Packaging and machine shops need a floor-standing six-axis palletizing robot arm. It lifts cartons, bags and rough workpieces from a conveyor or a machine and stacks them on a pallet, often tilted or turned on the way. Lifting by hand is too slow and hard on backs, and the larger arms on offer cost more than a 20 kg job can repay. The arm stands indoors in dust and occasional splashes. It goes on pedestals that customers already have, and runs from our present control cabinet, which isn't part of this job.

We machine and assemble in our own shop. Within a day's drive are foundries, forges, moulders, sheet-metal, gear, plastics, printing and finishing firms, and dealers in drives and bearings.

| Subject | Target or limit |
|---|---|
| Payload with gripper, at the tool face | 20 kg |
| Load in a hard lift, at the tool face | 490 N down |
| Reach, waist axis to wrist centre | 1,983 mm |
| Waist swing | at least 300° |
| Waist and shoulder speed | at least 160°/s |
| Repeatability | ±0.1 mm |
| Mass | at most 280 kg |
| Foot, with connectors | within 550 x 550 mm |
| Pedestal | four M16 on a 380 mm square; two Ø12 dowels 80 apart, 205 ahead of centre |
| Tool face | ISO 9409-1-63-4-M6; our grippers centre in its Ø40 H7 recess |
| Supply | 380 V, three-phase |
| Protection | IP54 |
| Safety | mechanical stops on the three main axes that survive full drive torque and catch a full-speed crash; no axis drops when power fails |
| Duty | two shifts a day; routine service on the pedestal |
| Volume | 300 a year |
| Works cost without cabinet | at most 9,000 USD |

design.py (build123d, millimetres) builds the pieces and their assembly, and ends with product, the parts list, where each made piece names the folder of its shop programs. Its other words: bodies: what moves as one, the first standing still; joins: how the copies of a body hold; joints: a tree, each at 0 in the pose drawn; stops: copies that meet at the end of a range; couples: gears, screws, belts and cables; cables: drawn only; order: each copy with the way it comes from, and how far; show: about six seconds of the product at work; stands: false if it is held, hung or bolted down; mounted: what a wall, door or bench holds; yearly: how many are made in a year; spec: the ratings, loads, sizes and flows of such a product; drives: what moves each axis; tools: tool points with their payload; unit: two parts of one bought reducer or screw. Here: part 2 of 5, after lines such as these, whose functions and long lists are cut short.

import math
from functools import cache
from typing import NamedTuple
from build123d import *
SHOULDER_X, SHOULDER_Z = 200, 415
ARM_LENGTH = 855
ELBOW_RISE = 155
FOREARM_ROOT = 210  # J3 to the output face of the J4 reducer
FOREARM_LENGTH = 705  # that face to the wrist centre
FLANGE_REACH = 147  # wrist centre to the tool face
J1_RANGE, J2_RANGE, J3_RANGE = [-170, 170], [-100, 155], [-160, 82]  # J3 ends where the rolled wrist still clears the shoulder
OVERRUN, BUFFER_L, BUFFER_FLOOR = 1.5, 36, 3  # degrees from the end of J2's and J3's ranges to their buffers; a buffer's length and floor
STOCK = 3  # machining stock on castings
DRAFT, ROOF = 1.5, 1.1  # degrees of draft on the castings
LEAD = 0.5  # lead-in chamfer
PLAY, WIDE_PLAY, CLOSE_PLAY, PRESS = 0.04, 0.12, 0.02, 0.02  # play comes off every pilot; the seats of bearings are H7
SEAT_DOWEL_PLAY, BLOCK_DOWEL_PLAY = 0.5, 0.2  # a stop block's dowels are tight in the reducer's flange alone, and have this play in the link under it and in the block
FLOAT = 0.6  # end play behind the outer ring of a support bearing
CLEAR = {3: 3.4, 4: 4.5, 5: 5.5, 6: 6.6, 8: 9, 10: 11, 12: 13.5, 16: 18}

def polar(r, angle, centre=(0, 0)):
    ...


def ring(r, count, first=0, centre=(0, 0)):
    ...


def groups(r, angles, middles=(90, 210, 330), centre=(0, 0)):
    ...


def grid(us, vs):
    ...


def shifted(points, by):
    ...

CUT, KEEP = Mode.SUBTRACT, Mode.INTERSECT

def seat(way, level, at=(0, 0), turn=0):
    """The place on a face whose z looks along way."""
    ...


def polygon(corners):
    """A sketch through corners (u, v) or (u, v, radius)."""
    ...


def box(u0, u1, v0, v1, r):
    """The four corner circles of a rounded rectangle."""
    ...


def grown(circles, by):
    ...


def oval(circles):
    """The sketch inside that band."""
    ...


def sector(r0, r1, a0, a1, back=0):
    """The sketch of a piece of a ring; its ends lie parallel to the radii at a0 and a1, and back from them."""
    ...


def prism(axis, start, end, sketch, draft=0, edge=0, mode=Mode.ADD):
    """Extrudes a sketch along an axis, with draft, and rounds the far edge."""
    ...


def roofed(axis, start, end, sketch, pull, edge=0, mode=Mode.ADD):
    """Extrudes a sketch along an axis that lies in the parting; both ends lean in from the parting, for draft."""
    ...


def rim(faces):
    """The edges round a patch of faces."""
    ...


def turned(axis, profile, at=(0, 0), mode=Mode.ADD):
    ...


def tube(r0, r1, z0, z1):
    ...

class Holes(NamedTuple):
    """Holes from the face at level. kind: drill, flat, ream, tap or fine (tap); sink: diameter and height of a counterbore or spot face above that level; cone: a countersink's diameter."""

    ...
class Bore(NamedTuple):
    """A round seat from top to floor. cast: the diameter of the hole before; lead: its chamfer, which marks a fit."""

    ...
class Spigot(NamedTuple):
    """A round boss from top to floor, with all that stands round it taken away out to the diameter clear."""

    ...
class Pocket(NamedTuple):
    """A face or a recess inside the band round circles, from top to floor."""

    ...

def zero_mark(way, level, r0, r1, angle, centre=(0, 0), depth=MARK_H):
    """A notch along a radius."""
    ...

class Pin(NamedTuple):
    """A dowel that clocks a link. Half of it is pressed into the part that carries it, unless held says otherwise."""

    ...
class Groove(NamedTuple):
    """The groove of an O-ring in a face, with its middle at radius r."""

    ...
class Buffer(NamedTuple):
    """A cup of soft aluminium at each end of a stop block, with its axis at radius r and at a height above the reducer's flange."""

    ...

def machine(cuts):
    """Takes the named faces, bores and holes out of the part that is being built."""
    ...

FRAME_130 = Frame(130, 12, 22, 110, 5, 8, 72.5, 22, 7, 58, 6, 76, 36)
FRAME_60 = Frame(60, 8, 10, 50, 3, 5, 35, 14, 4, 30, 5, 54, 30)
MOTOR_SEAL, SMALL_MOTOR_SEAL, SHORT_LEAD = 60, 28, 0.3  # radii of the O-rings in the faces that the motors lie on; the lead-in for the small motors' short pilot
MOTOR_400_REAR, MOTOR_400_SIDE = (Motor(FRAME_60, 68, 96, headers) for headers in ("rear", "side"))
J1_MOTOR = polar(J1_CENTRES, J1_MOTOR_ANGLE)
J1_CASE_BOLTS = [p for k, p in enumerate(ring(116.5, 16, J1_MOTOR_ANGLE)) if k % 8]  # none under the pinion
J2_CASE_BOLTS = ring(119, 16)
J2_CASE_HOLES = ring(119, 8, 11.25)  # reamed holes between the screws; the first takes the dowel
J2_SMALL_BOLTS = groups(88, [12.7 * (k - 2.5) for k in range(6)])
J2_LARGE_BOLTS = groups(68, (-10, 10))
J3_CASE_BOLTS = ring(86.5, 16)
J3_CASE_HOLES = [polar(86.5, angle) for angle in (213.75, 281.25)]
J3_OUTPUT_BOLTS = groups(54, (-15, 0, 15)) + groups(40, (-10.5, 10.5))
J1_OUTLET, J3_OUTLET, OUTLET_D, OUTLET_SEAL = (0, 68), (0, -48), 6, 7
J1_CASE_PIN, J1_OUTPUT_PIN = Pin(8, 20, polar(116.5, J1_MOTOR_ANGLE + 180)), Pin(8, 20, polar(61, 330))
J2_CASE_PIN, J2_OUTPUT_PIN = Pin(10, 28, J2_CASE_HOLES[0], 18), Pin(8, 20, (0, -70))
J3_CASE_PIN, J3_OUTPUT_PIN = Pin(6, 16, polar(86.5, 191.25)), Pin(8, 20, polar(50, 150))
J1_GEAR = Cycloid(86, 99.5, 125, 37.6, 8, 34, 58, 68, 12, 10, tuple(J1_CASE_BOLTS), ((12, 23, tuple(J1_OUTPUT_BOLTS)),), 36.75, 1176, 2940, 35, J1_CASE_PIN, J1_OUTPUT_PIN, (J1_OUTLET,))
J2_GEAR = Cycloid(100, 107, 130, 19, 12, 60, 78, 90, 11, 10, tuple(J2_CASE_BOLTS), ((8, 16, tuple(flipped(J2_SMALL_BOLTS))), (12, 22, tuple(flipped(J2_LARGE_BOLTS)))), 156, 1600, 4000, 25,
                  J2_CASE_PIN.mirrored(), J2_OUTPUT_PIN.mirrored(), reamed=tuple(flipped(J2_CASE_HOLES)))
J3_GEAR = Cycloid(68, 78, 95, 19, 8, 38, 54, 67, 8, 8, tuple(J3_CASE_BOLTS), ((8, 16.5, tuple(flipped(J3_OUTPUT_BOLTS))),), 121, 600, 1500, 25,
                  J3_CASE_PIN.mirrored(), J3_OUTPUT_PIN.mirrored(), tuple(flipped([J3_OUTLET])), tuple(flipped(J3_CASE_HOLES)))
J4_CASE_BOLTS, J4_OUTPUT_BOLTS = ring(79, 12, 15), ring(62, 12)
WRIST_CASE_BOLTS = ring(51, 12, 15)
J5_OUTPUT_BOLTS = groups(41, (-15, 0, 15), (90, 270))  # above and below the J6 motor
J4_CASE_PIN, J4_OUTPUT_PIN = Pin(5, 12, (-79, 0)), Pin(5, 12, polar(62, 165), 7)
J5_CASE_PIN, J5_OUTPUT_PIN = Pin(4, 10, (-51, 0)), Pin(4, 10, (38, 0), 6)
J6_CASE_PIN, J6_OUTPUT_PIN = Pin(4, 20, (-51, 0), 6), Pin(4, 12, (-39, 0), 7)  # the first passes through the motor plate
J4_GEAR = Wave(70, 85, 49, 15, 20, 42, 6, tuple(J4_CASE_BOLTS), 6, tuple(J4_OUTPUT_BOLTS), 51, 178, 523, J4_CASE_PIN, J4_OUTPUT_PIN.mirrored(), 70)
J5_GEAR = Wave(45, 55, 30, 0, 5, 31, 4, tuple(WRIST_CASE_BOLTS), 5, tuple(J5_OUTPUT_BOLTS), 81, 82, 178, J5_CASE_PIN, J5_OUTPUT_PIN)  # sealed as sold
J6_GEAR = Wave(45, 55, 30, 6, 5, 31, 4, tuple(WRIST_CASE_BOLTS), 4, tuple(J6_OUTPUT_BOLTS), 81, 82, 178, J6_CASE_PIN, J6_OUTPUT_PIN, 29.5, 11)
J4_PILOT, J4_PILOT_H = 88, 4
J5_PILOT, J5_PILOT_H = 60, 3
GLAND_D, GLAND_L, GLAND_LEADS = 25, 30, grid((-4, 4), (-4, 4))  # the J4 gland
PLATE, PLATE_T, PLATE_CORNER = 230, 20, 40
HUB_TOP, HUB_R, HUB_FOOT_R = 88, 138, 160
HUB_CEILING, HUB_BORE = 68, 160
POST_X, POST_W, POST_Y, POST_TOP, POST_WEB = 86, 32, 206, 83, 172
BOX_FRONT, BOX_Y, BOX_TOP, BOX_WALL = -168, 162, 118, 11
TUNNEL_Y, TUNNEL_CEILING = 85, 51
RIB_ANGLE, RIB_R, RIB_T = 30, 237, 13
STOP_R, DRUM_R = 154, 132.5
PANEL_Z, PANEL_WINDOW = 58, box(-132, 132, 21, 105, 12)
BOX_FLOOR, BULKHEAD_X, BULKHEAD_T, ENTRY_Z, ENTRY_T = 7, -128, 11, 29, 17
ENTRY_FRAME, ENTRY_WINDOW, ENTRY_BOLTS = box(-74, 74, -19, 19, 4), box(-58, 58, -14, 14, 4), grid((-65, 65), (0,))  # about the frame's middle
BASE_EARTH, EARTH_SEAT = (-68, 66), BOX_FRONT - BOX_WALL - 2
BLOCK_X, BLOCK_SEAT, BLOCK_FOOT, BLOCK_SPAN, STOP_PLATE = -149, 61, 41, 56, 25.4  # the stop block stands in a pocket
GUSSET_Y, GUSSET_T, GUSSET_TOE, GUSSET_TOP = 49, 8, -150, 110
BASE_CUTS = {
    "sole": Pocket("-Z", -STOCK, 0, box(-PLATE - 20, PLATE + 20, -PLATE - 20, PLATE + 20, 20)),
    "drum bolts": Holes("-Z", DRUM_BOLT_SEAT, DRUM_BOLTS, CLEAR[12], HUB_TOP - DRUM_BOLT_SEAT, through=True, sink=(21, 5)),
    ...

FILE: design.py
@cache
def base_body():
    a, b, rear = PLATE, PLATE - PLATE_CORNER, -PLATE - STOCK - 1
    outer, inner = POST_X + POST_W / 2, POST_X - POST_W / 2
    with BuildPart() as body:
        prism("Z", -STOCK, PLATE_T, polygon([(a, -b, 4), (a, b, 4), (b, a, 4), (-b, a, 4), (rear, b - 4, 4), (rear, 4 - b, 4), (-b, -a, 4), (b, -a, 4)]), DRAFT, 1.5)
        turned("Z", [(0, 10), (HUB_FOOT_R + 8, 10), (HUB_FOOT_R + 8, PLATE_T - 0.5), (HUB_FOOT_R, PLATE_T + 0.5, 8), (HUB_R - 1, HUB_TOP + STOCK), (0, HUB_TOP + STOCK)])
        side = [(outer, POST_Y, 4), (inner, POST_Y, 4), (inner, POST_WEB, 10), (-inner, POST_WEB, 10), (-inner, POST_Y, 4), (-outer, POST_Y, 4)]
        prism("Z", 10, POST_TOP, polygon(side + [(-u, -v, r) for u, v, r in side]), 1, 2.5)  # posts for the fork-lift brackets
        prism("Z", 10, BOX_TOP, oval(box(rear + 0.5, BOX_FRONT, -BOX_Y, BOX_Y, 8)), 1, 5)  # cable box
        prism("Z", 10, HUB_TOP - 4, oval(box(BOX_FRONT - 15, -60, -TUNNEL_Y - 14, TUNNEL_Y + 14, 8)), DRAFT, 5)  # cable tunnel
        prism("Z", HUB_TOP - 8, HUB_TOP - 1, oval(box(BOX_FRONT - 6, -120, -BLOCK_FOOT - 14, BLOCK_FOOT + 14, 8)), 5)  # pad of the stop block
        front = [(HUB_R - 12, 10), (RIB_R + 15, 10), (HUB_R - 2, POST_TOP + 1), (HUB_R - 12, POST_TOP + 1)]
        brace = [(HUB_R - 12, 10), (RIB_R + 4, 10), (RIB_R + 1, BOX_TOP - 3), (196, BOX_TOP - 3), (172, POST_TOP - 3), (HUB_R - 12, POST_TOP - 3)]
        for profile, angle in ((front, RIB_ANGLE), (brace, 141)):
            for s in (-1, 1):
                add(rib(profile).rotate(Axis.Z, s * angle))
        for s in (-1, 1):  # fills the corner between brace, box and tunnel, where sand wouldn't stand
            prism("Z", 10, POST_TOP - 4, polygon([(BOX_FRONT + x, s * y) for x, y in ((-7, 95), (46, 95), (-7, 138))[::s]]))
            add(gusset().moved(Pos(Y=s * GUSSET_Y)))
    return body.part


def gusset():
    """Between the box and the pad, on each side of the stop block."""
    low = HUB_TOP - 6
    with BuildPart() as feature:
        prism("Y", -GUSSET_T, GUSSET_T, polygon([(BOX_FRONT - 6, low), (GUSSET_TOE, low), (BOX_FRONT - 2, GUSSET_TOP), (BOX_FRONT - 6, GUSSET_TOP)]))
        prism("Z", low, BOX_TOP, polygon(tube(-PLATE, 0, -GUSSET_T / 2 - 0.5, GUSSET_T / 2 + 0.5)), DRAFT, mode=KEEP)
    return feature.part


def rib(profile):
    with BuildPart() as feature:
        prism("Y", -RIB_T, RIB_T, polygon(profile))
        prism("X", 0, 2 * RIB_R, polygon([(-RIB_T / 2 - 2, 0), (RIB_T / 2 + 2, 0), (RIB_T / 2 - 1, BOX_TOP), (1 - RIB_T / 2, BOX_TOP)]), mode=KEEP)
    return feature.part


@cache
def base_room():
    """The hollow under the hub, the tunnel and the box."""
    low = -STOCK - 25
    with BuildPart() as room:
        turned("Z", [(0, low), (HUB_FOOT_R - 12, low), (HUB_FOOT_R - 14, PLATE_T), (HUB_R - 10, HUB_CEILING, 8), (HUB_BORE / 2 - STOCK, HUB_CEILING), (HUB_BORE / 2 - STOCK - 1, HUB_TOP + 25), (0, HUB_TOP + 25)])
        prism("Y", -BOX_Y, BOX_Y, polygon(tube(-PLATE, BULKHEAD_X, low, HUB_TOP)), mode=CUT)  # the cone ends at the bulkhead, so that the roof under the stop block's pocket is whole
        prism("Z", low, HUB_CEILING - 0.5, oval(box(-POST_X, POST_X, 13 - POST_WEB, POST_WEB - 13, 30)), DRAFT, 6)
        prism("Z", low, TUNNEL_CEILING, oval(box(BOX_FRONT - 30, -50, -TUNNEL_Y, TUNNEL_Y, 12)), DRAFT, 6)
        prism("Z", low, BOX_TOP - BOX_WALL, oval(box(BOX_WALL - 1 - PLATE, BOX_FRONT - BOX_WALL + 1, BOX_WALL - BOX_Y, BOX_Y - BOX_WALL, 7)), 0.7, 2)
        hub_side = BULKHEAD_X + BULKHEAD_T
        prism("Y", -BOX_Y, BOX_Y, polygon([(-PLATE, low), (hub_side, low), (hub_side, HUB_TOP), (BULKHEAD_X, HUB_TOP), (BULKHEAD_X, BOX_FLOOR, 2), (-PLATE, BOX_FLOOR)]), mode=CUT)  # floor and bulkhead
        prism("X", BULKHEAD_X - 1, hub_side + 1, oval(shifted(ENTRY_WINDOW, (0, ENTRY_Z))))
        prism("X", BOX_FRONT - BOX_WALL + 2, EARTH_SEAT - STOCK, oval([(*BASE_EARTH, 10)]), 5, mode=CUT)  # boss of the earth screw
        prism("X", BOX_WALL + 5 - PLATE, -PLATE - 25, oval(PANEL_WINDOW))
    return room.part


def make_base():
    with BuildPart() as base:
        add(base_body())
        add(base_room(), mode=CUT)
        machine(BASE_CUTS)
    return base.part


# ---------------------------------------------------------------- turret (origin on the floor, on J1)
J1_FACE = 112  # output face of the J1 reducer
SKIRT_R, SKIRT_Z, SKIRT_TOP, STEP_R, STEP_TOP = 142, 144, 210, 113, 229
SKIRT_BORE, GEAR_ROOF = 254, 209
NECK_R, NECK_TOP, NECK_BORE, NECK_FLOOR = 45, 255, 58, 180.5
NECK_BOLTS, NECK_SEAL = ring(36, 6, 0), 42
J1_BEARING, J1_BEARING_Z = (75, 95, 10), 208  # 6815
J1_SLEEVE_D, J1_SEAL, J1_SEAL_Z = 62, (62, 85, 7), 219
SHOULDER = (SHOULDER_X, SHOULDER_Z)
SHOULDER_R, WALL_NEAR, WALL_FAR, SHOULDER_FAR, HAUNCH_FAR = 136, -33, -15, 66, 100
HAUNCH_FOOT = (155, 198)
WALL_REAR = -111
J2_FACE, J2_MOTOR_Y = -100, 12
J2_SEAT = J2_FACE + J2_GEAR.flange1
TURRET_PAD, TURRET_PAD_Y = (-24, 349), -38
BRACKET_PAD, BRACKET_Y, BRACKET_BOLTS = (112, 130, (170, 202)), SHOULDER_FAR + 1, [polar(123, angle, SHOULDER) for angle in (177, 195)]  # on the shoulder's rim
HARNESS_NOTCH = [(50, 262), (88, 262, 10), (88, 328, 10), (50, 400)]  # in the haunch's far wall
PIN_D, PIN_SHANK, PIN_SEAT, PIN_BOSS_R, PIN_BOSS_H = 24, 28, 30, 22, 34
J2_MARK, J2_BLOCK_PINS = 72, [Pin(10, 40, at, 13) for at in J2_CASE_HOLES[4:6]]
J1_GREASE, J2_GREASE = [(-76, 12), (-42, -64), (42, -64)], shifted(grid((0,), (-82, 82)), SHOULDER)
TURRET_CUTS = {
    "skirt face": Bore("-Z", SKIRT_Z - 2 * STOCK, SKIRT_Z, 2 * (STOP_R + PIN_BOSS_R + 3), cast=SKIRT_BORE - 2 * STOCK),
    "J1 flange seat": Bore("-Z", SKIRT_Z, J1_FACE + J1_GEAR.flange1, SKIRT_BORE, cast=2 * J1_GEAR.case - 2 * STOCK),
    "J1 pilot": Bore("-Z", J1_FACE + J1_GEAR.flange1, J1_FACE + J1_GEAR.end + 1, 2 * J1_GEAR.case, cast=2 * J1_GEAR.case - 2 * STOCK, lead=1),
    "bearing face": Bore("-Z", GEAR_ROOF - STOCK, GEAR_ROOF, 124, cast=60),
    "bearing seat": Bore("-Z", GEAR_ROOF, J1_BEARING_Z + J1_BEARING[2] + FLOAT, J1_BEARING[1], cast=60, lead=LEAD),
    "seal seat": Bore("-Z", J1_BEARING_Z + J1_BEARING[2] + FLOAT, J1_SEAL_Z + J1_SEAL[2], J1_SEAL[1], cast=60, lead=LEAD),
    "sleeve way": Bore("-Z", J1_SEAL_Z + J1_SEAL[2], STEP_TOP + 4, J1_SLEEVE_D + 4, cast=60),
    "J1 case bolts": Holes("-Z", J1_FACE + J1_GEAR.flange1, J1_CASE_BOLTS, 10, 19, "tap"),
    "J1 case dowel": J1_CASE_PIN.hole("-Z", J1_FACE + J1_GEAR.flange1),
    "pin seat": Bore("-Z", SKIRT_Z, SKIRT_Z + PIN_SEAT, PIN_SHANK, (STOP_R, 0), lead=LEAD),
    "pin vent": Holes("-Z", SKIRT_Z + PIN_SEAT, [(STOP_R, 0)], 5, PIN_BOSS_H - PIN_SEAT, through=True),
    "J1 zero mark": zero_mark("-Z", SKIRT_Z, DRUM_R + 3, SKIRT_R + 1, 90),
    "neck face": Bore("+Z", NECK_TOP + STOCK + 2, NECK_TOP, 2 * NECK_R + 6, J1_MOTOR),
    "pinion room": Bore("+Z", NECK_TOP, NECK_FLOOR, NECK_BORE, J1_MOTOR, lead=LEAD),
    "neck bolts": Holes("+Z", NECK_TOP, shifted(NECK_BOLTS, J1_MOTOR), 6, 14, "tap"),
    "J1 grease": Holes("+Z", STEP_TOP + 1, J1_GREASE, 8, STEP_TOP - GEAR_ROOF, "fine", True),
    "J2 flange seat": Bore("-Y", WALL_NEAR - 1, J2_SEAT, 2 * J2_GEAR.flange + 1, SHOULDER, 2 * J2_GEAR.case - 2 * STOCK),
    "J2 pilot": Bore("-Y", J2_SEAT, J2_FACE + J2_GEAR.end + 1, 2 * J2_GEAR.case, SHOULDER, FRAME_130.pilot - 2 * STOCK, 1),
    "J2 case bolts": Holes("-Y", J2_SEAT, shifted(J2_CASE_BOLTS, SHOULDER), 10, 20, "tap"),
    "J2 case dowel": J2_CASE_PIN.hole("-Y", J2_SEAT, SHOULDER),
    "J2 block dowels": Holes("-Y", J2_SEAT, shifted([pin.at for pin in J2_BLOCK_PINS], SHOULDER), J2_BLOCK_PINS[0].d + SEAT_DOWEL_PLAY, J2_BLOCK_PINS[0].depth),
    "J2 zero mark": zero_mark("-Y", WALL_NEAR, J2_GEAR.flange, SHOULDER_R + 1, J2_MARK, SHOULDER),
    "pad bolts": Holes("-Y", TURRET_PAD_Y, shifted(grid((-20, 20), (-20, 20)), TURRET_PAD), 8, WALL_FAR - TURRET_PAD_Y, "tap", True),
    "pad dowels": Holes("-Y", TURRET_PAD_Y, shifted(grid((0,), (-20, 20)), TURRET_PAD), 6, 10, "ream"),
    "window bolts": Holes("-Y", WALL_NEAR, grid((74, 138), (240, 268)), 5, WALL_FAR - WALL_NEAR, "tap", True),
    "J2 motor face": Bore("+Y", J2_MOTOR_Y + STOCK, J2_MOTOR_Y, 186, SHOULDER, FRAME_130.pilot - 2 * STOCK),
    "J2 motor pilot": Bore("+Y", J2_MOTOR_Y, J2_FACE + J2_GEAR.end - STOCK, FRAME_130.pilot, SHOULDER, lead=LEAD),
    "J2 motor seal": Groove("+Y", J2_MOTOR_Y, MOTOR_SEAL, SHOULDER),
    "J2 motor bolts": Holes("+Y", J2_MOTOR_Y, FRAME_130.bolts(SHOULDER), 8, 15, "tap"),
    "J2 grease": Holes("+Y", J2_MOTOR_Y, J2_GREASE, 8, J2_MOTOR_Y - J2_FACE - J2_GEAR.end - 1, "fine", True),
    "bracket bolts": Holes("+Y", BRACKET_Y, BRACKET_BOLTS, 5, 13, "tap"),
}


def arch(middle, width, top):
    return oval([(middle + width / 2 - 3, STEP_TOP + 4.5, 3), (middle, top - width / 2, width / 2), (middle - width / 2 + 3, STEP_TOP + 4.5, 3)])


def haunch_blend():
    """The cove between the skirt and the underside of the haunch."""
    r, z = SKIRT_R, HAUNCH_FOOT[1]
    with BuildPart() as blend:
        turned("Z", [(r - 6, z - 14), (r - 1, z - 14), (r + 1.5, z - 1, 9), (r + 11, z + 2.5), (r - 6, z + 6)])
        prism("Z", z - 20, z + 10, polygon([(r - 40, WALL_NEAR + 3), (r + 20, WALL_NEAR + 3), (r + 20, HAUNCH_FAR - 6), (r - 40, HAUNCH_FAR - 6)]), mode=KEEP)
    return blend.part


def turret_rib():
    """Braces the wall against the step, between the two windows."""
    with BuildPart() as brace:
        prism("X", 58, 68, polygon([(WALL_FAR - 5, STEP_TOP - 5), (65, STEP_TOP - 5), (65, 256, 8), (WALL_FAR - 5, 260)]))
    return brace.part


@cache
def turret_body():
    shoulder, toe = (*SHOULDER, SHOULDER_R), (HAUNCH_FOOT[0] - 4, HAUNCH_FOOT[1] + 8, 8)
    with BuildPart() as body:
        prism("Y", 0, WALL_NEAR, oval([toe, shoulder, (WALL_REAR + 90, 298, 90), (WALL_REAR + 8, HAUNCH_FOOT[1] + 10, 8)]), 1, 2)  # the wall
        prism("Y", 0, HAUNCH_FAR, oval([toe, shoulder, (78, HAUNCH_FOOT[1] + 10, 8)]), 1)  # shoulder housing and haunch
        prism("X", 0, 400, polygon([(SHOULDER_FAR, 600), (SHOULDER_FAR, 330, 100), (HAUNCH_FAR, HAUNCH_FOOT[1]), (HAUNCH_FAR, 150), (150, 150), (150, 600)]), mode=CUT)
        fillet(rim([f for f in body.faces() if f.normal_at().Y > 0.9 and f.center().Y > 30]), 3)
        prism("Y", HAUNCH_FAR, 40, polygon(HARNESS_NOTCH), DRAFT, mode=CUT)
        roofed("Z", SKIRT_Z - STOCK - 2, SKIRT_TOP + 1, oval([(0, 0, SKIRT_R)]), "Y", 3)
        roofed("Z", SKIRT_TOP - 20, STEP_TOP + 1, oval([(0, 0, STEP_R)]), "Y", 3)
        roofed("Z", SKIRT_Z - STOCK - 2, SKIRT_Z + PIN_BOSS_H, oval([(STOP_R, 0, PIN_BOSS_R), (SKIRT_R - 24, 0, PIN_BOSS_R + 12)]), "Y", 8)  # boss of the stop pin
        add(haunch_blend())
        add(turret_rib())
        roofed("Z", NECK_FLOOR - 14, NECK_TOP + STOCK + 2, oval([(*J1_MOTOR, NECK_R)]), "Y")
        prism("Y", WALL_NEAR + 4, TURRET_PAD_Y, polygon([(-67, 305, 3), (23, 305, 3), (23, 384, 3), (-50, 384, 3), (-67, 370, 3)]), 5)  # pad for a bracket
        pilot, j2 = J2_GEAR.case - STOCK, J2_FACE + J2_GEAR.end + 1 - STOCK
        turned("Y", [(0, -40), (pilot + 1, -40), (pilot, j2, 3), (0, j2)], SHOULDER, CUT)
        turned("Y", [(0, J2_MOTOR_Y + STOCK), (91, J2_MOTOR_Y + STOCK), (94, J2_MOTOR_Y - 2), (SHOULDER_R - 16, J2_MOTOR_Y - 2, 8), (SHOULDER_R - 13, HAUNCH_FAR), (0, HAUNCH_FAR)], SHOULDER, CUT)
        add(dog(*BRACKET_PAD, J2_MOTOR_Y - 4, BRACKET_Y, SHOULDER))
    return body.part


@cache
def turret_room():
    """The space behind the wall and in the haunch, and the two windows."""
    with BuildPart() as room:
        prism("Y", WALL_FAR, 1, polygon(tube(-130, 80, STEP_TOP + 1, 570)))
        prism("Y", WALL_FAR, 1, polygon(tube(79, SHOULDER_X, SHOULDER_Z, 570)))
        prism("Y", WALL_FAR, HAUNCH_FAR, polygon([(50, SKIRT_TOP + 2), (146, SKIRT_TOP + 2, 8), (236, 305), (50, 400)]))
        prism("X", 0, 400, polygon([(SHOULDER_FAR - 14, 600), (SHOULDER_FAR - 14, 328, 100), (HAUNCH_FAR - 15, HAUNCH_FOOT[1]), (150, HAUNCH_FOOT[1]), (150, 600)]), mode=CUT)
        turned("Z", tube(0, STEP_R + 1, SKIRT_Z, STEP_TOP + 1), mode=CUT)
        turned("Y", tube(0, SHOULDER_R - 1, -40, 110), SHOULDER, CUT)
        add(turret_rib(), mode=CUT)
        for window in (arch(-2, 80, 300), arch(106, 48, 292)):
            prism("Y", WALL_FAR + 1, WALL_NEAR - 8, window)
    return room.part


@cache
def turret_gear_room():
    """The hollow of the skirt."""
    pilot, seat_z = J1_GEAR.case - STOCK, J1_FACE + J1_GEAR.flange1 - STOCK
    with BuildPart() as room:
        turned("Z", [(0, SKIRT_Z - 15), (SKIRT_BORE / 2 - STOCK + 0.5, SKIRT_Z - 15), (SKIRT_BORE / 2 - STOCK, seat_z, 4), (pilot, seat_z), (pilot - 1, GEAR_ROOF + 1, 8), (62, GEAR_ROOF + 1), (59, GEAR_ROOF - STOCK),
                     (30, GEAR_ROOF - STOCK), (29, STEP_TOP + 5), (0, STEP_TOP + 5)])
    return room.part


def make_turret():
    with BuildPart() as turret:
        add(turret_body())
        add(turret_room(), mode=CUT)
        add(turret_gear_room(), mode=CUT)
        machine(TURRET_CUTS)
    return turret.part


# ---------------------------------------------------------------- upper arm (origin on J2)
ARM_LOW_R, ARM_TOP_R, ARM_FLANK_R = 116, 92, 2950
ARM_HUB_Y, ARM_INNER, ARM_PARTING, ARM_CROWN, ARM_CROWN_R = -68, -84, -92, -182, 200
ARM_WALL = 8
ARM_LOW_SLOPE, ARM_TOP_SLOPE = (183, 8.5), (683, 14.5)  # where the crown ends, and the angle from there
ARM_LOW_FLOOR, ARM_LOW_PAD, ARM_TOP_FLOOR, ARM_TOP_PAD = -118, -128, -104, -112
ARM_LOW_MOUTH = [(0, 0, 98), (15, 66, 68), (41, 154, 4), (-41, 154, 4), (-15, 66, 68)]
ARM_TOP_MOUTH = [(0, ARM_LENGTH, 80), (-9, 780, 64), (-40, 705, 4), (40, 705, 4), (9, 780, 64)]
ELBOW = (0, ARM_LENGTH)
J3_FACE = -92
GUIDE_Z, GUIDE_Y, GUIDE_SPAN = (365, 691), -81, 102  # cable windows in the inner wall; the lower one swings clear of the turret's wall
ARM_EARTH = (-16, GUIDE_Z[0] - 52)  # on the machined seat of the conduit plate, which is masked from the paint
GUIDE_PADS = [box(-62, 62, GUIDE_Z[0] - 64, GUIDE_Z[0] + 40, 10), box(-62, 62, GUIDE_Z[1] - 40, GUIDE_Z[1] + 40, 10)]
# Stops, by their angles from +x toward +z. At each end of the arm a dog meets the buffers at the ends of a block on the reducer's case.
J2_BUFFER, J3_BUFFER = Buffer(22, 4, 5, 130, 26), Buffer(16, 2.5, 4, 104, 17)
J2_TIPS, J2_DOG_R, J2_DOG_Y = (178, 257), (119, 141), -56
J3_DOG, J3_DOG_R, J3_DOG_Y = (101, 115), 111, -63


def overrun(buffer, gear, face, r, top):
    """Degrees from the end of a range until the top of the dog, which has draft, is in line with the buffer's tip."""
    deepest = face + gear.flange0 - buffer.height - buffer.d / 2
    return OVERRUN + math.degrees((top - deepest) * math.tan(math.radians(DRAFT)) / r)


J2_CLEAR, J3_CLEAR = overrun(J2_BUFFER, J2_GEAR, J2_FACE, J2_DOG_R[1], J2_DOG_Y), overrun(J3_BUFFER, J3_GEAR, J3_FACE, J3_DOG_R, J3_DOG_Y)
J2_DOG = (J2_TIPS[1] + J2_RANGE[1] + J2_CLEAR - 360, J2_TIPS[0] + J2_RANGE[0] - J2_CLEAR)
J3_TIPS, J3_MARK = (J3_DOG[1] + J3_RANGE[1] + J3_CLEAR, J3_DOG[0] + J3_RANGE[0] - J3_CLEAR + 360), sum(J3_DOG) / 2
ARM_CUTS = {
    "J2 hub face": Bore("+Y", ARM_HUB_Y + STOCK, ARM_HUB_Y, 2 * ARM_LOW_R + 2, cast=2 * J2_GEAR.output - 2 * STOCK),
    "J2 relief": Bore("+Y", ARM_HUB_Y, ARM_PARTING + 1, 2 * J2_GEAR.case + 3, cast=2 * J2_GEAR.output - 2 * STOCK),
    "J2 pilot": Bore("+Y", ARM_PARTING + 1, J2_FACE, 2 * J2_GEAR.output, lead=LEAD),
    "J3 hub face": Bore("+Y", J3_DOG_Y, ARM_HUB_Y, 2 * J3_GEAR.flange + 3, ELBOW, 2 * J3_GEAR.output - 2 * STOCK),
    "J3 relief": Bore("+Y", ARM_HUB_Y, J3_FACE + 6, 2 * J3_GEAR.case + 3, ELBOW, 2 * J3_GEAR.output - 2 * STOCK),
    "J3 pilot": Bore("+Y", J3_FACE + 6, J3_FACE, 2 * J3_GEAR.output, ELBOW, lead=LEAD),
    **{f"guide seat {k + 1}": Pocket("+Y", GUIDE_Y + STOCK, GUIDE_Y, grown(pad, 4)) for k, pad in enumerate(GUIDE_PADS)},
    **{f"window {k + 1}": Pocket("+Y", GUIDE_Y, ARM_INNER - ARM_WALL - 1, box(-42, 42, z - 30, z + 30, 8)) for k, z in enumerate(GUIDE_Z)},
    "guide bolts": Holes("+Y", GUIDE_Y, grid((-GUIDE_SPAN / 2, GUIDE_SPAN / 2), GUIDE_Z), 5, 11, "tap", True),
    "earth bolt": Holes("+Y", GUIDE_Y, [ARM_EARTH], 5, 11, "tap", True),
    "J2 dowel": J2_OUTPUT_PIN.hole("+Y", J2_FACE),
    "J3 dowel": J3_OUTPUT_PIN.hole("+Y", J3_FACE, ELBOW),
    "J2 zero mark": zero_mark("+Y", J2_DOG_Y, J2_DOG_R[0] + 4, J2_DOG_R[1], J2_MARK),
    "J3 zero mark": zero_mark("+Y", J3_DOG_Y, ARM_TOP_R + 3, J3_DOG_R, J3_MARK, ELBOW),
    "J2 small bolts": Holes("-Y", ARM_LOW_PAD, J2_SMALL_BOLTS, CLEAR[8], J2_FACE - ARM_LOW_PAD, through=True, sink=(15, 2)),
    "J2 large bolts": Holes("-Y", ARM_LOW_PAD, J2_LARGE_BOLTS, CLEAR[12], J2_FACE - ARM_LOW_PAD, through=True, sink=(20, 2)),
    "J2 grease": Holes("-Y", ARM_LOW_FLOOR - 4, [(0, 0)], 8, J2_FACE - ARM_LOW_FLOOR + 4, "fine", True),
    "J3 pad": Bore("-Y", ARM_TOP_PAD - STOCK, ARM_TOP_PAD, 132, ELBOW),
    "J3 bolts": Holes("-Y", ARM_TOP_PAD, shifted(J3_OUTPUT_BOLTS, ELBOW), CLEAR[8], J3_FACE - ARM_TOP_PAD, through=True),
    "J3 grease": Holes("-Y", ARM_TOP_PAD, shifted([J3_OUTLET], ELBOW), 8, J3_FACE - ARM_TOP_PAD, "fine", True),
    "label holes": Holes("-Y", ARM_CROWN, grid((-14, 14), (201, 658)), 4, ARM_WALL + 1, "tap", True),
    "tie holes": Holes("-Y", ARM_INNER - ARM_WALL, grid((-17, 17), (138, 742)), 6, ARM_WALL, "tap", True),
}


def arm_plan(inset=0):
    """Two round ends, joined by hollow flanks."""
    a, b = ARM_FLANK_R + ARM_LOW_R, ARM_FLANK_R + ARM_TOP_R
    z = (a * a - b * b + ARM_LENGTH**2) / (2 * ARM_LENGTH)
    x, low, top = math.sqrt(a * a - z * z), ARM_LOW_R - inset, ARM_TOP_R - inset
    p, waist, q = (x * low / a, z * low / a), (x - ARM_FLANK_R - inset, z), (x * top / b, ARM_LENGTH + (z - ARM_LENGTH) * top / b)
    with BuildSketch() as sketch:
        with BuildLine():
            ThreePointArc((-p[0], p[1]), (0, -low), p)
            ThreePointArc(p, waist, q)
            ThreePointArc(q, (0, ARM_LENGTH + top), (-q[0], q[1]))
            ThreePointArc((-q[0], q[1]), (-waist[0], z), (-p[0], p[1]))
        make_face()
    return sketch.sketch


def arm_crown(inset=0):
    """Rounds the outer face and slopes it off at both ends."""
    prism("Z", -150, ARM_LENGTH + 150, oval([(0, ARM_CROWN + ARM_CROWN_R, ARM_CROWN_R - inset)]), mode=KEEP)
    for (z, angle), run in ((ARM_LOW_SLOPE, -350), (ARM_TOP_SLOPE, 350)):
        y, drop = ARM_CROWN + inset, abs(run) * math.tan(math.radians(angle))
        prism("X", -150, 150, polygon([(y - drop / 5, z - run / 5), (y + drop, z + run), (y - drop, z + run)]), mode=CUT)


def dog(r0, r1, angles, foot, top, centre=(0, 0)):
    """A piece of a ring that stands toward +y, with draft."""
    sections = []
    for y in (foot, top):
        wider = (top - y) * math.tan(math.radians(DRAFT))
        ends = math.degrees(wider / r1)
        sections.append(sector(r0 - wider, r1 + wider, angles[0] - ends, angles[1] + ends).face().moved(seat("-Y", y, centre)))
    with BuildPart() as feature:
        loft(sections, ruled=True)
    return feature.part


@cache
def arm_body():
    with BuildPart() as body:
        prism("Y", ARM_PARTING, ARM_CROWN - 5, arm_plan(), 1)
        arm_crown()
        fillet(rim([f for f in body.faces() if f.normal_at().Y < -0.5]), 6)
        prism("Y", ARM_PARTING, ARM_INNER, arm_plan(), 1, 4)
        for at, r, g, floor in (((0, 0), ARM_LOW_R, J2_GEAR, ARM_PARTING + 0.5), (ELBOW, ARM_TOP_R, J3_GEAR, J3_FACE + STOCK)):
            turned("Y", [(0, ARM_PARTING + 1), (r - 0.5, ARM_PARTING + 1), (r - 1.1, ARM_HUB_Y + STOCK), (0, ARM_HUB_Y + STOCK)], at)
            turned("Y", [(0, floor), (g.output - STOCK - 1, floor, 3), (g.output - STOCK, ARM_HUB_Y + STOCK), (0, ARM_HUB_Y + STOCK)], at, CUT)
        for pad in GUIDE_PADS:
            prism("Y", ARM_INNER - 1, GUIDE_Y + STOCK, oval(pad), 5)
        add(dog(*J2_DOG_R, J2_DOG, ARM_INNER - 1, J2_DOG_Y))
        add(dog(ARM_LOW_R - 4, ARM_LOW_R + 8, (J2_DOG[0] + 2, J2_DOG[1] - 2), ARM_INNER - 0.5, ARM_HUB_Y - 1))  # its root
        add(dog(ARM_TOP_R - 8, J3_DOG_R, J3_DOG, ARM_PARTING, J3_DOG_Y, ELBOW))
    return body.part


@cache
def arm_room():
    """The hollow, with its two mouths on the outer face."""
    with BuildPart() as room:
        prism("Y", ARM_INNER - ARM_WALL, ARM_CROWN, arm_plan(ARM_WALL), 1)
        arm_crown(ARM_WALL)
        prism("Z", 70, ARM_LENGTH - 50, polygon(tube(-150, 150, -200, 0)), mode=KEEP)
        for mouth, floor in ((ARM_LOW_MOUTH, ARM_LOW_FLOOR), (ARM_TOP_MOUTH, ARM_TOP_FLOOR)):
            prism("Y", floor, ARM_CROWN - 5, oval(mouth))
        turned("Y", [(0, ARM_INNER), (ARM_LOW_R + 3, ARM_INNER), (ARM_LOW_R + 1, ARM_LOW_FLOOR, 8), (21, ARM_LOW_FLOOR), (20, ARM_LOW_FLOOR - 4, 1), (0, ARM_LOW_FLOOR - 4)], mode=CUT)
        turned("Y", [(0, ARM_INNER), (ARM_TOP_R - 3, ARM_INNER), (ARM_TOP_R - 5, ARM_TOP_FLOOR, 3), (65, ARM_TOP_FLOOR), (63, ARM_TOP_PAD - STOCK), (0, ARM_TOP_PAD - STOCK)], ELBOW, CUT)
        add(screw_pads(), mode=CUT)
    return room.part


def screw_pads():
    """Three lens-shaped pads under the screws of the J2 output."""
    with BuildPart() as pads:
        for p in groups(107, (0,)):
            prism("Y", ARM_LOW_FLOOR + 1, ARM_LOW_PAD - 1.6, oval([(*p, 68)]), 5, 2)
        turned("Y", tube(0, 99, ARM_LOW_PAD - 5, ARM_INNER), mode=KEEP)
    return pads.part


def make_upper_arm():
    with BuildPart() as arm:
        add(arm_body())
        add(arm_room(), mode=CUT)
        machine(ARM_CUTS)
    return arm.part


# ---------------------------------------------------------------- elbow housing (origin on J3)
RING_R, RING_NEAR, ELBOW_NEAR, ELBOW_FAR, BROW_NEAR, BROW_ANGLE = 100, -50, -45, 72, -56, 28
J4_AXIS = (0, ELBOW_RISE)
J4_R, J4_REAR, J4_FRONT, J4_PAD_TOP = 93, 95, 180, ELBOW_RISE + 102

J4_SEAT = FOREARM_ROOT - J4_GEAR.end
HOOD_REAR, HOOD_TOP, HOOD_FLOOR, HOOD_WALL = 10, ELBOW_RISE + 52, ELBOW_RISE - 37, 9
J3_SEAT, J3_MOTOR_Y = J3_FACE + J3_GEAR.flange1, -4
J4_CENTRES, J4_MOTOR_X, J4_ROOM_X, J4_ROOM_R, J4_MOUTH_R = 55, 88, 105, 72, 65
J4_MOTOR = (J4_CENTRES, ELBOW_RISE)  # its plain flange is bedded in anaerobic sealant, which isn't drawn
J4_SEAL, J4_SEAL_X, J4_BEARING = (30, 42, 7), 90, (40, 52, 7)  # the bearing is a 6808
GLAND_X, GLAND_BOSS_R, J4_SLEEVE_END, J4_MARK = 77, 20, 88, 15
HOOD_BOLTS = grid((-34, 12), (HOOD_FLOOR - 6, HOOD_TOP - 5))
CLIP_BOLT, J3_BLOCK_PINS = (-94.5, 0), [Pin(8, 35, at, 10) for at in J3_CASE_HOLES]
ELBOW_CUTS = {
    "J3 flange seat": Bore("-Y", BROW_NEAR - 1, J3_SEAT, 2 * J3_GEAR.flange + 1, cast=2 * J3_GEAR.case - 2 * STOCK),
    "J3 pilot": Bore("-Y", J3_SEAT, J3_FACE + J3_GEAR.end + 1, 2 * J3_GEAR.case, cast=FRAME_130.pilot - 2 * STOCK, lead=1),
    "J3 case bolts": Holes("-Y", J3_SEAT, J3_CASE_BOLTS, 8, 21, "tap"),
    "J3 case dowel": J3_CASE_PIN.hole("-Y", J3_SEAT),
    "J3 block dowels": Holes("-Y", J3_SEAT, J3_CASE_HOLES, J3_BLOCK_PINS[0].d + SEAT_DOWEL_PLAY, J3_BLOCK_PINS[0].depth),
    "J3 zero mark": zero_mark("-Y", RING_NEAR, J3_GEAR.flange, RING_R + 1, J3_MARK),
    "notch": Pocket("-Y", ELBOW_NEAR - 1, ELBOW_NEAR + HOOD_WALL + 1, box(HOOD_REAR - 25, 57, ELBOW_RISE - 21, ELBOW_RISE + 29, 18)),
    "J3 motor face": Bore("+Y", 0.5, J3_MOTOR_Y, 176, cast=FRAME_130.pilot - 2 * STOCK),
    "J3 motor pilot": Bore("+Y", J3_MOTOR_Y, J3_FACE + J3_GEAR.end - STOCK, FRAME_130.pilot, lead=LEAD),
    "J3 motor seal": Groove("+Y", J3_MOTOR_Y, MOTOR_SEAL),
    "J3 motor bolts": Holes("+Y", J3_MOTOR_Y, FRAME_130.bolts(), 8, 15, "tap"),
    "J3 grease": Holes("+Y", J3_MOTOR_Y, ring(71, 4), 8, J3_MOTOR_Y - J3_FACE - J3_GEAR.end - 1, "fine", True),  # so that one vents at the top in any pose
    "clip bolt": Holes("+Y", ELBOW_FAR, [CLIP_BOLT], 5, 12, "tap"),
    "J4 face": Bore("+X", J4_FRONT + STOCK + 3, J4_FRONT, 2 * J4_R + 6, J4_AXIS, 2 * J4_MOUTH_R),
    "J4 pilot": Bore("+X", J4_FRONT, J4_SEAT, 2 * J4_GEAR.case, J4_AXIS, 2 * J4_MOUTH_R, 1),
    "J4 case bolts": Holes("+X", J4_SEAT, shifted(J4_CASE_BOLTS, J4_AXIS), 6, 15, "tap"),
    "J4 case dowel": J4_CASE_PIN.hole("+X", J4_SEAT, J4_AXIS),
    "fixture holes": Holes("+X", J4_SEAT, [polar(79, angle, J4_AXIS) for angle in (60, 150, 210)], 8, J4_SEAT - J4_REAR + 1, through=True),  # outside the O-ring, for the screws that hold it on the mill
    "bearing seat": Bore("+X", J4_ROOM_X, J4_ROOM_X - J4_BEARING[2] - FLOAT, J4_BEARING[1], J4_AXIS, lead=LEAD),
    "seal seat": Bore("+X", J4_ROOM_X - J4_BEARING[2] - FLOAT, J4_SEAL_X, J4_SEAL[1], J4_AXIS, lead=LEAD),
    "sleeve way": Bore("+X", J4_SEAL_X, J4_SLEEVE_END - 1, J4_SEAL[0] + 2, J4_AXIS),
    "J4 zero mark": zero_mark("+X", J4_FRONT, J4_GEAR.case + 4, J4_R + 1, J4_MARK, J4_AXIS),
    "hood face": Pocket("-X", HOOD_REAR - STOCK - 1, HOOD_REAR, box(ELBOW_NEAR - 10, ELBOW_FAR + 10, HOOD_FLOOR - 12, HOOD_TOP + 10, 8)),
    "J4 motor face": Pocket("-X", J4_MOTOR_X - STOCK, J4_MOTOR_X, box(GLAND_BOSS_R + 1, 100, ELBOW_RISE - 35, ELBOW_RISE + 35, 8)),
    "J4 motor pilot": Bore("-X", J4_MOTOR_X, 134, FRAME_60.pilot, J4_MOTOR, lead=SHORT_LEAD),
    "gland": Holes("-X", GLAND_X, [J4_AXIS], GLAND_D, J4_SLEEVE_END - 1 - GLAND_X, "fine", True, (2 * GLAND_BOSS_R + 1, STOCK + 1)),
    "J4 motor bolts": Holes("-X", J4_MOTOR_X, FRAME_60.bolts(J4_MOTOR), 5, 10, "tap"),
    "hood bolts": Holes("-X", HOOD_REAR, HOOD_BOLTS, 4, 10, "tap"),
    "pad face": Pocket("+Z", J4_PAD_TOP + STOCK, J4_PAD_TOP, box(J4_REAR - 10, 170, -42, 42, 10)),
    "pad bolts": Holes("+Z", J4_PAD_TOP, grid((108, 148), (-20, 20)), 6, 12, "tap"),
    "J4 grease": Holes("+Z", J4_PAD_TOP, [(128, 0)], 8, J4_PAD_TOP - ELBOW_RISE - J4_ROOM_R + 1, "fine", True),
    "J4 outlet": Holes("+Y", J4_R - 1, [(145, ELBOW_RISE)], 8, J4_R - J4_ROOM_R, "fine", True, (12, 2)),
}


def brow(along, inset=0):
    """A place on the sloping front, measured from where it leaves the ring."""
    return polar(along, 90 - BROW_ANGLE, polar(RING_R - inset, -BROW_ANGLE))


def gland_boss():
    with BuildPart() as boss:
        roofed("X", J4_REAR, GLAND_X - STOCK, oval([(*J4_AXIS, GLAND_BOSS_R)]), "Y")
    return boss.part


@cache
def elbow_body():
    plan = oval([(0, 0, RING_R), (*brow(168, 8), 8)])
    hood = oval(box(HOOD_REAR - STOCK, J4_REAR + 15, 80, HOOD_TOP, 4))
    pilot, j3 = J3_GEAR.case - STOCK, J3_FACE + J3_GEAR.end + 1 - STOCK
    web = polygon([(*brow(58, 10), 2.5), (*brow(118, 10), 5), (80, 62, 2.5), (101, 34, 40)])
    with BuildPart() as body:
        for y in (ELBOW_NEAR, ELBOW_FAR):
            prism("Y", 0, y, plan, 1, 2)
            prism("Y", 0, y, hood, 1, 2)
            prism("Y", 0, math.copysign(32, y), oval(box(J4_REAR + 2, 160, ELBOW_RISE + 70, J4_PAD_TOP + STOCK, 4)), DRAFT, 3)  # pad for a valve or a hose guide
        turned("Y", [(0, -40), (RING_R - 1, -40), (RING_R - 1.2, RING_NEAR, 1), (0, RING_NEAR)])
        prism("Y", -40, BROW_NEAR, polygon([(*brow(44, 1), 3), (*brow(150, 1), 3), (*brow(150, 11), 3), (*brow(44, 11), 3)]), DRAFT, 2)  # lip of the front wall
        prism("Y", BROW_NEAR - 1, -8, web, DRAFT, mode=CUT)
        prism("Y", ELBOW_FAR + 1, 8, web, 1, mode=CUT)
        roofed("X", J4_FRONT + STOCK + 1, J4_REAR - 1, oval([(*J4_AXIS, J4_R)]), "Y", 5)
        prism("Y", ELBOW_FAR - 12, J4_CENTRES + 32, oval(box(J4_MOTOR_X - STOCK, J4_REAR + 25, ELBOW_RISE - 33, ELBOW_RISE + 33, 3)), DRAFT, 2)  # seat of the J4 motor
        add(gland_boss())
        turned("Y", [(0, -60), (pilot + 1.5, -60), (pilot, j3, 3), (0, j3)], mode=CUT)
        turned("Y", [(0, 0), (RING_R - 11, 0), (RING_R - 9.5, ELBOW_FAR + 1), (0, ELBOW_FAR + 1)], mode=CUT)
    return body.part


@cache
def elbow_hood_room():
    """The inside of the hood, open to the rear and to the far side."""
    with BuildPart() as room:
        prism("X", J4_MOTOR_X - STOCK, -5, oval(box(ELBOW_NEAR + HOOD_WALL, 100, HOOD_FLOOR, HOOD_TOP - HOOD_WALL, 6)))
        add(gland_boss(), mode=CUT)
    return room.part


@cache
def elbow_gear_room():
    """The hollow of the J4 drum."""
    with BuildPart() as room:
        turned("X", [(0, J4_ROOM_X), (J4_ROOM_R - 1.5, J4_ROOM_X, 6), (J4_ROOM_R, J4_SEAT - 14), (J4_MOUTH_R, J4_SEAT - 7), (J4_MOUTH_R + 0.5, J4_FRONT + 15), (0, J4_FRONT + 15)], J4_AXIS)
    return room.part


def make_elbow():
    with BuildPart() as elbow:
        add(elbow_body())
        add(elbow_hood_room(), mode=CUT)
        add(elbow_gear_room(), mode=CUT)
        machine(ELBOW_CUTS)
    return elbow.part


# ---------------------------------------------------------------- forearm (origin on J4, in the reducer's output face)
ROOT_R, ROOT_T, TUBE_R, TUBE_WALL, FLARE_X = 70, 10, 50, 6, 400
BELT_CENTRES = 150
J5_X, J5_MOTOR_X = FOREARM_LENGTH, FOREARM_LENGTH - BELT_CENTRES
CHEEK = [(J5_MOTOR_X, 0, 54), (J5_X, 0, 62)]
CHEEK_OUTER, CHEEK_INNER, CHEEK_HUB, CHEEK_FLOOR, CHEEK_RIM = -93, -61, -49, -72, 7
NOSE_R, J5_FACE = 52.5, -53
J5_SEAT = J5_FACE - J5_GEAR.nose
SUPPORT_Y, SUPPORT_T = 61, 15.88
SUPPORT = [(J5_MOTOR_X - 15, 0, 52), (J5_X, 0, 47)]
SUPPORT_BOLTS = shifted(grid((-28, 16), (-41.5, 41.5)), (J5_MOTOR_X, 0))
SUPPORT_DOWELS = shifted(grid((-3,), (-41.5, 41.5)), (J5_MOTOR_X, 0))
SUPPORT_WINDOW = box(J5_MOTOR_X - 55, J5_MOTOR_X + 34, -33, 33, 24)
SLIDE_BOLTS = grid((4, 28), (-38, 38))  # from the J5 motor's axis
JACK_X, JACK_BOLTS = 64, grid((0,), (-10, 10))
COVER_EDGE = 3.5
# The forearm is cast in two, tube and fork, so that each stands under the mill's spindle; the joint lies where the flare begins
FORK_PILOT, FORK_PILOT_H, FORK_FLANGE, FORK_WALL, FORK_SEAL, FORK_WAY = 56, 4, 14, 18, 45, 36
FORK_BOLTS, FORK_PIN = ring(35, 8, 22.5), Pin(5, 12, (35, 0))


def cover_bolts(circles):
    (x0, _, r0), (x1, _, r1) = grown(circles, -COVER_EDGE)
    return [(x0 - r0, 0), (x0, r0), (x1, r1), (x1 + r1, 0), (x1, -r1), (x0, -r0)]


FOREARM_CUTS = {
    "root face": Bore("-X", -2 * STOCK, 0, 2 * ROOT_R + 6, cast=J4_PILOT - 2 * STOCK),
    "root pilot": Bore("-X", 0, J4_PILOT_H + 1, J4_PILOT, cast=J4_PILOT - 2 * STOCK, lead=LEAD),
    "root back": Spigot("+X", ROOT_T + 4, ROOT_T, 111, 2 * ROOT_R + 6),
    "root bolts": Holes("-X", 0, J4_OUTPUT_BOLTS, CLEAR[6], ROOT_T + 2, through=True),
    "root dowel": J4_OUTPUT_PIN.tight_hole("-X", 0),
    "J4 zero mark": zero_mark("-X", 0, ROOT_R - 0.5, ROOT_R + 3, J4_MARK, depth=ROOT_T + STOCK + 1),
    "end face": Bore("+X", FLARE_X + 2 * STOCK, FLARE_X, 2 * TUBE_R + 6, cast=FORK_PILOT - 2 * STOCK),
    "fork pilot": Bore("+X", FLARE_X, FLARE_X - FORK_FLANGE - STOCK - 1, FORK_PILOT, cast=FORK_PILOT - 2 * STOCK, lead=LEAD),
    "flange back": Bore("-X", FLARE_X - FORK_FLANGE - STOCK - 1, FLARE_X - FORK_FLANGE, 2 * (TUBE_R - TUBE_WALL) - 3),
    "fork bolts": Holes("+X", FLARE_X, FORK_BOLTS, CLEAR[6], FORK_FLANGE, through=True),
    "fork dowel": FORK_PIN.hole("+X", FLARE_X),
}
FORK_CUTS = {
    "pilot face": Bore("-X", FLARE_X - FORK_PILOT_H - 2 * STOCK, FLARE_X - FORK_PILOT_H, 2 * TUBE_R + 6),
    "pilot": Spigot("-X", FLARE_X - FORK_PILOT_H, FLARE_X, FORK_PILOT - PLAY, 2 * TUBE_R + 6, lead=LEAD),
    "lead way": Bore("-X", FLARE_X - FORK_PILOT_H, FLARE_X + FORK_WALL + 1, FORK_WAY, cast=FORK_WAY - 2 * STOCK, lead=1),
    "seal groove": Groove("-X", FLARE_X, FORK_SEAL),
    "tube bolts": Holes("-X", FLARE_X, FORK_BOLTS, 6, FORK_WALL, "tap", True),
    "tube dowel": FORK_PIN.hole("-X", FLARE_X, depth=FORK_PIN.depth),
    "cover face": Pocket("-Y", CHEEK_OUTER - 2 * STOCK, CHEEK_OUTER, grown(CHEEK, 6)),
    "belt room": Pocket("-Y", CHEEK_OUTER, CHEEK_FLOOR, grown(CHEEK, -CHEEK_RIM - 0.2)),
    "motor way": Pocket("-Y", CHEEK_FLOOR, CHEEK_INNER + 4, box(J5_MOTOR_X - 35, J5_MOTOR_X + 33, -31.5, 31.5, 8)),
    "J5 pilot": Bore("-Y", CHEEK_OUTER, J5_SEAT, 2 * J5_GEAR.case, (J5_X, 0), 84, LEAD),
    "J5 way": Bore("-Y", J5_SEAT, CHEEK_HUB + STOCK + 2, 2 * J5_GEAR.output + 3, (J5_X, 0), 84),
    "J5 case bolts": Holes("-Y", J5_SEAT, shifted(WRIST_CASE_BOLTS, (J5_X, 0)), 4, CHEEK_HUB + STOCK + 2 - J5_SEAT, "tap", True),
    "J5 case dowel": J5_CASE_PIN.hole("-Y", J5_SEAT, (J5_X, 0)),
    "slide bolts": Holes("-Y", CHEEK_FLOOR, shifted(SLIDE_BOLTS, (J5_MOTOR_X, 0)), 4, 9, "tap"),
    "jack bolts": Holes("-Y", CHEEK_FLOOR, shifted(JACK_BOLTS, (J5_MOTOR_X + JACK_X, 0)), 4, 7.5, "tap"),
    "cover bolts": Holes("-Y", CHEEK_OUTER, cover_bolts(CHEEK), 3, 8, "tap"),
    "support face": Pocket("+Y", SUPPORT_Y + STOCK + 2, SUPPORT_Y, [(SUPPORT[0][0], 0, 60), (J5_MOTOR_X, 0, 62)]),
    "hub face": Bore("+Y", CHEEK_HUB + STOCK + 2, CHEEK_HUB, 2 * CHEEK[1][2] + 4, (J5_X, 0), 84),
    "support bolts": Holes("+Y", SUPPORT_Y, SUPPORT_BOLTS, 6, 13, "tap"),
    "support dowels": Holes("+Y", SUPPORT_Y, SUPPORT_DOWELS, 5, 8, "ream"),
}
# x, near side, far side, half height, corner radius
FLARE = [(FLARE_X, -48, 48, 48, 45), (501, -90, 57, 53, 28), (J5_MOTOR_X, -90, 57, 53, 12)]


def flare(wall=0):
    """The tube opens out into the housing of the J5 motor."""
    sections = []
    for x, y0, y1, z, r in FLARE:
        y0, y1, z, r, lean = y0 + wall, y1 - wall, z - wall, r - wall, z * math.tan(math.radians(DRAFT))
        sections.append(polygon([(y1, 0), (y1 - lean, z, r), (y0 + lean, z, r), (y0, 0), (y0 + lean, -z, r), (y1 - lean, -z, r)]).face().moved(seat("+X", x)))
    with BuildPart() as feature:
        loft(sections, ruled=True)
    return feature.part


@cache
def forearm_body():
    with BuildPart() as body:
        roofed("X", -STOCK - 1, ROOT_T + STOCK, oval([(0, 0, ROOT_R)]), "Z")
        turned("X", [(0, 5), (55, 5), (55, 20, 20), (TUBE_R, 42, 40), (TUBE_R, FLARE_X + STOCK + 2), (0, FLARE_X + STOCK + 2)])
        roofed("X", -20, FLARE_X + STOCK + 1, oval([(0, 0, ROOT_R + 5)]), "Z", mode=KEEP)
    return body.part


@cache
def forearm_room():
    """The bore of the tube."""
    bore, flange, neck = TUBE_R - TUBE_WALL, FLARE_X - FORK_FLANGE - STOCK, FORK_PILOT / 2 - STOCK
    with BuildPart() as room:
        turned("X", [(0, -20), (bore - STOCK, -20), (bore - STOCK, 14), (bore, 30), (bore, flange, 2), (neck, flange), (neck, FLARE_X + 20), (0, FLARE_X + 20)])
    return room.part


def make_forearm():
    with BuildPart() as forearm:
        add(forearm_body())
        add(forearm_room(), mode=CUT)
        machine(FOREARM_CUTS)
    return forearm.part


@cache
def fork_body():
    with BuildPart() as body:
        roofed("Y", CHEEK_INNER, CHEEK_OUTER - STOCK - 1, oval(CHEEK), "Z")
        roofed("Y", CHEEK_INNER - 8, SUPPORT_Y + STOCK + 1, oval([SUPPORT[0], (J5_MOTOR_X, 0, NOSE_R)]), "Z")
        roofed("Y", CHEEK_INNER - 8, CHEEK_HUB + STOCK + 1, oval([(J5_X, 0, CHEEK[1][2] - 0.5)]), "Z")
        add(flare())
        roofed("X", 480, FLARE_X - FORK_PILOT_H - STOCK - 1, oval([(0, 0, TUBE_R)]), "Z")
    return body.part


@cache
def fork_room():
    """The way of the leads, the room of the J5 motor and the rough belt room."""
    bore, wall, way = TUBE_R - TUBE_WALL, FLARE_X + FORK_WALL, FORK_WAY / 2 - STOCK
    with BuildPart() as room:
        add(flare(TUBE_WALL + 1))
        prism("Y", CHEEK_INNER + 3, SUPPORT_Y - 19, oval(grown(CHEEK[:1], -CHEEK_RIM)))
        prism("X", J5_MOTOR_X - 62, J5_X, polygon(tube(-120, CHEEK_INNER + 3, -70, 70)), mode=CUT)
        prism("X", J5_MOTOR_X - 42, J5_X, polygon(tube(SUPPORT_Y - 19, 120, -70, 70)), mode=CUT)
        prism("X", 0, wall, polygon(tube(-120, 120, -70, 70)), mode=CUT)
        turned("X", [(0, FLARE_X - 20), (way, FLARE_X - 20), (way, wall), (bore, wall), (bore, 480), (0, 480)])
        prism("Y", 30, SUPPORT_Y + 15, oval(SUPPORT_WINDOW))
        prism("Y", CHEEK_FLOOR - STOCK, CHEEK_OUTER - 15, oval(grown(CHEEK, -CHEEK_RIM - STOCK)))
        prism("Y", CHEEK_OUTER, -50, oval(box(J5_MOTOR_X - 32, J5_MOTOR_X + 30, -28.5, 28.5, 10)))
        turned("Y", tube(0, 42, CHEEK_OUTER, CHEEK_HUB + 15), (J5_X, 0))
    return room.part


def make_wrist_fork():
    with BuildPart() as fork:
        add(fork_body())
        add(fork_room(), mode=CUT)
        machine(FORK_CUTS)
    return fork.part


# ---------------------------------------------------------------- wrist body (origin at the wrist centre)
WRIST_R, WRIST_REAR, BARREL_R, WRIST_SIDE, HEAD_R, HEAD_REAR, HEAD_FRONT = 47.5, -50, 49, 48, 59.5, 81, 119
FLANGE_T = 12
J6_FACE = FLANGE_REACH - FLANGE_T
ADAPTER_T = 8
J6_MOTOR_X = J6_FACE - J6_GEAR.end - ADAPTER_T
J5_BEARING = (55, 72, 9)  # 6811
JOURNAL_END, JOURNAL_BORE, JOURNAL_BOSS_R, J5_SCREW_SEAT = SUPPORT_Y + J5_BEARING[2], 42, 33, WRIST_SIDE - 3
J5_BOLT_STEP = (J5_SCREW_SEAT - J5_FACE) / 2  # the screws' holes are drilled from both sides
SPOOL_BOLTS = ring((JOURNAL_BORE + J5_BEARING[0]) / 4, 3, 90)
# The cored room stands 3 clear of the J6 motor and 3.6 clear of the holes of the J5 screws, which lie 5 under the skin.
ROOM_HALF, ROOM_CORNER, CHANNEL_Y, CHANNEL_HALF, MOTOR_FLANGE_ROOM = 33, 14, 41, 8.5, 84
WRIST_CUTS = {
    "head face": Bore("+X", HEAD_FRONT + 2 * STOCK, HEAD_FRONT, 2 * HEAD_R + 6, cast=100),
    "J6 pilot": Bore("+X", HEAD_FRONT, J6_MOTOR_X, 2 * J6_GEAR.case, cast=60, lead=LEAD),
    "motor flange room": Bore("+X", J6_MOTOR_X, HEAD_REAR + 1, MOTOR_FLANGE_ROOM, cast=60),
    "J6 case bolts": Holes("+X", J6_MOTOR_X, WRIST_CASE_BOLTS, 4, J6_MOTOR_X - HEAD_REAR, "tap", True),
    "J6 case dowel": J6_CASE_PIN.hole("+X", J6_MOTOR_X, depth=J6_CASE_PIN.length - J6_CASE_PIN.depth - ADAPTER_T + 1),
    "J6 zero mark": zero_mark("+X", HEAD_FRONT, J6_GEAR.case + 3.5, HEAD_R + 2, 0),
    "pilot face": Bore("-Y", J5_FACE - J5_PILOT_H - STOCK - 1, J5_FACE - J5_PILOT_H, 2 * BARREL_R + 4),
    "J5 pilot": Spigot("-Y", J5_FACE - J5_PILOT_H, J5_FACE, J5_PILOT - PLAY, 2 * BARREL_R + 4, lead=LEAD),
    "J5 boss": Spigot("-Y", J5_FACE, -WRIST_R - 0.2, 2 * J5_GEAR.output + 1, 2 * WRIST_R + 32),
    "journal face": Bore("+Y", JOURNAL_END + STOCK + 1, JOURNAL_END, 2 * JOURNAL_BOSS_R + 6),
    "journal": Spigot("+Y", JOURNAL_END, SUPPORT_Y, J5_BEARING[0] + PRESS, J5_BEARING[0] + 34, lead=LEAD),
    "shoulder": Spigot("+Y", SUPPORT_Y, SUPPORT_Y - 3, J5_BEARING[0] + 5, J5_BEARING[0] + 40),
    "plug way": Bore("+Y", JOURNAL_END, ROOM_HALF - 1, JOURNAL_BORE, cast=JOURNAL_BORE - 2 * STOCK, lead=LEAD),
    "spool bolts": Holes("+Y", JOURNAL_END, SPOOL_BOLTS, 3, 9, "tap"),
    "J5 zero mark": zero_mark("+Y", WRIST_R, WRIST_R + 2, WRIST_R + 12, 0),
    "J5 dowel": J5_OUTPUT_PIN.tight_hole("-Y", J5_FACE),
    "J5 screw seats": Holes("+Y", WRIST_SIDE, J5_OUTPUT_BOLTS, 11, WRIST_SIDE - J5_SCREW_SEAT, "flat"),
    "J5 bolts": Holes("-Y", J5_FACE, J5_OUTPUT_BOLTS, CLEAR[5], J5_BOLT_STEP),
    "J5 bolt ways": Holes("+Y", J5_SCREW_SEAT, J5_OUTPUT_BOLTS, 6, J5_BOLT_STEP),
}


@cache
def wrist_body():
    near = J5_FACE - J5_PILOT_H - STOCK
    with BuildPart() as body:
        roofed("X", HEAD_REAR + 10, WRIST_REAR, oval([(0, 0, WRIST_R)]), "Z", 14)
        roofed("X", HEAD_FRONT + STOCK + 1, HEAD_REAR - 0.5, oval([(0, 0, HEAD_R)]), "Z", 3)
        roofed("Y", near - 0.5, WRIST_SIDE, oval([(0, 0, BARREL_R)]), "Z", 1.5)
        roofed("Y", WRIST_SIDE - 10, JOURNAL_END + STOCK, oval([(0, 0, JOURNAL_BOSS_R)]), "Z")
    return body.part


@cache
def wrist_room():
    """The room of the J6 motor, whose core is held at the head and through the journal."""
    with BuildPart() as room:
        prism("X", J6_MOTOR_X + 5, J6_MOTOR_X - MOTOR_400_SIDE.length - FRAME_60.cap_l - 4, oval(box(-ROOM_HALF, ROOM_HALF, -ROOM_HALF, ROOM_HALF, ROOM_CORNER)), edge=4)
        prism("X", J6_MOTOR_X + 5, -JOURNAL_BORE / 2, oval(box(ROOM_HALF - 7, CHANNEL_Y, -CHANNEL_HALF, CHANNEL_HALF, 3)), edge=2)  # the motor's headers slide along it
        turned("Y", tube(0, JOURNAL_BORE / 2 - STOCK, ROOM_HALF - 5, JOURNAL_END + 20))
        turned("X", [(0, J6_MOTOR_X + STOCK), (J6_GEAR.case - STOCK - 1, J6_MOTOR_X + STOCK, 3), (J6_GEAR.case - STOCK, HEAD_FRONT + 70), (0, HEAD_FRONT + 70)])
    return room.part


def make_wrist_body():
    with BuildPart() as wrist:
        add(wrist_body())
        add(wrist_room(), mode=CUT)
        machine(WRIST_CUTS)
    return wrist.part


# ---------------------------------------------------------------- wrist covers (z = 0 on the sealing face, x as in the forearm)
# The covers and the support arm are bedded in a film of silicone sealant, which isn't drawn
COVER_FLANGE, COVER_WALL, COVER_FOOT, COVER_STOCK = 4, 3, 9, 2


class Cover(NamedTuple):
    circles: list
    height: float
    slope: float
    inside: float  # from its edge to its hollow

    def cuts(self):
        return {
            "face": Pocket("-Z", -2 * STOCK, 0, grown(self.circles, 6)),
            "bolts": Holes("-Z", 0, cover_bolts(self.circles), CLEAR[3], COVER_FLANGE, through=True),
            "plate rivets": Holes("+Z", self.height, [(self.circles[0][0] + 4, 0), (self.circles[1][0] - 4, 0)], 2.5, 1),
        }


BELT_COVER = Cover(CHEEK, 19, 38, 9.7)
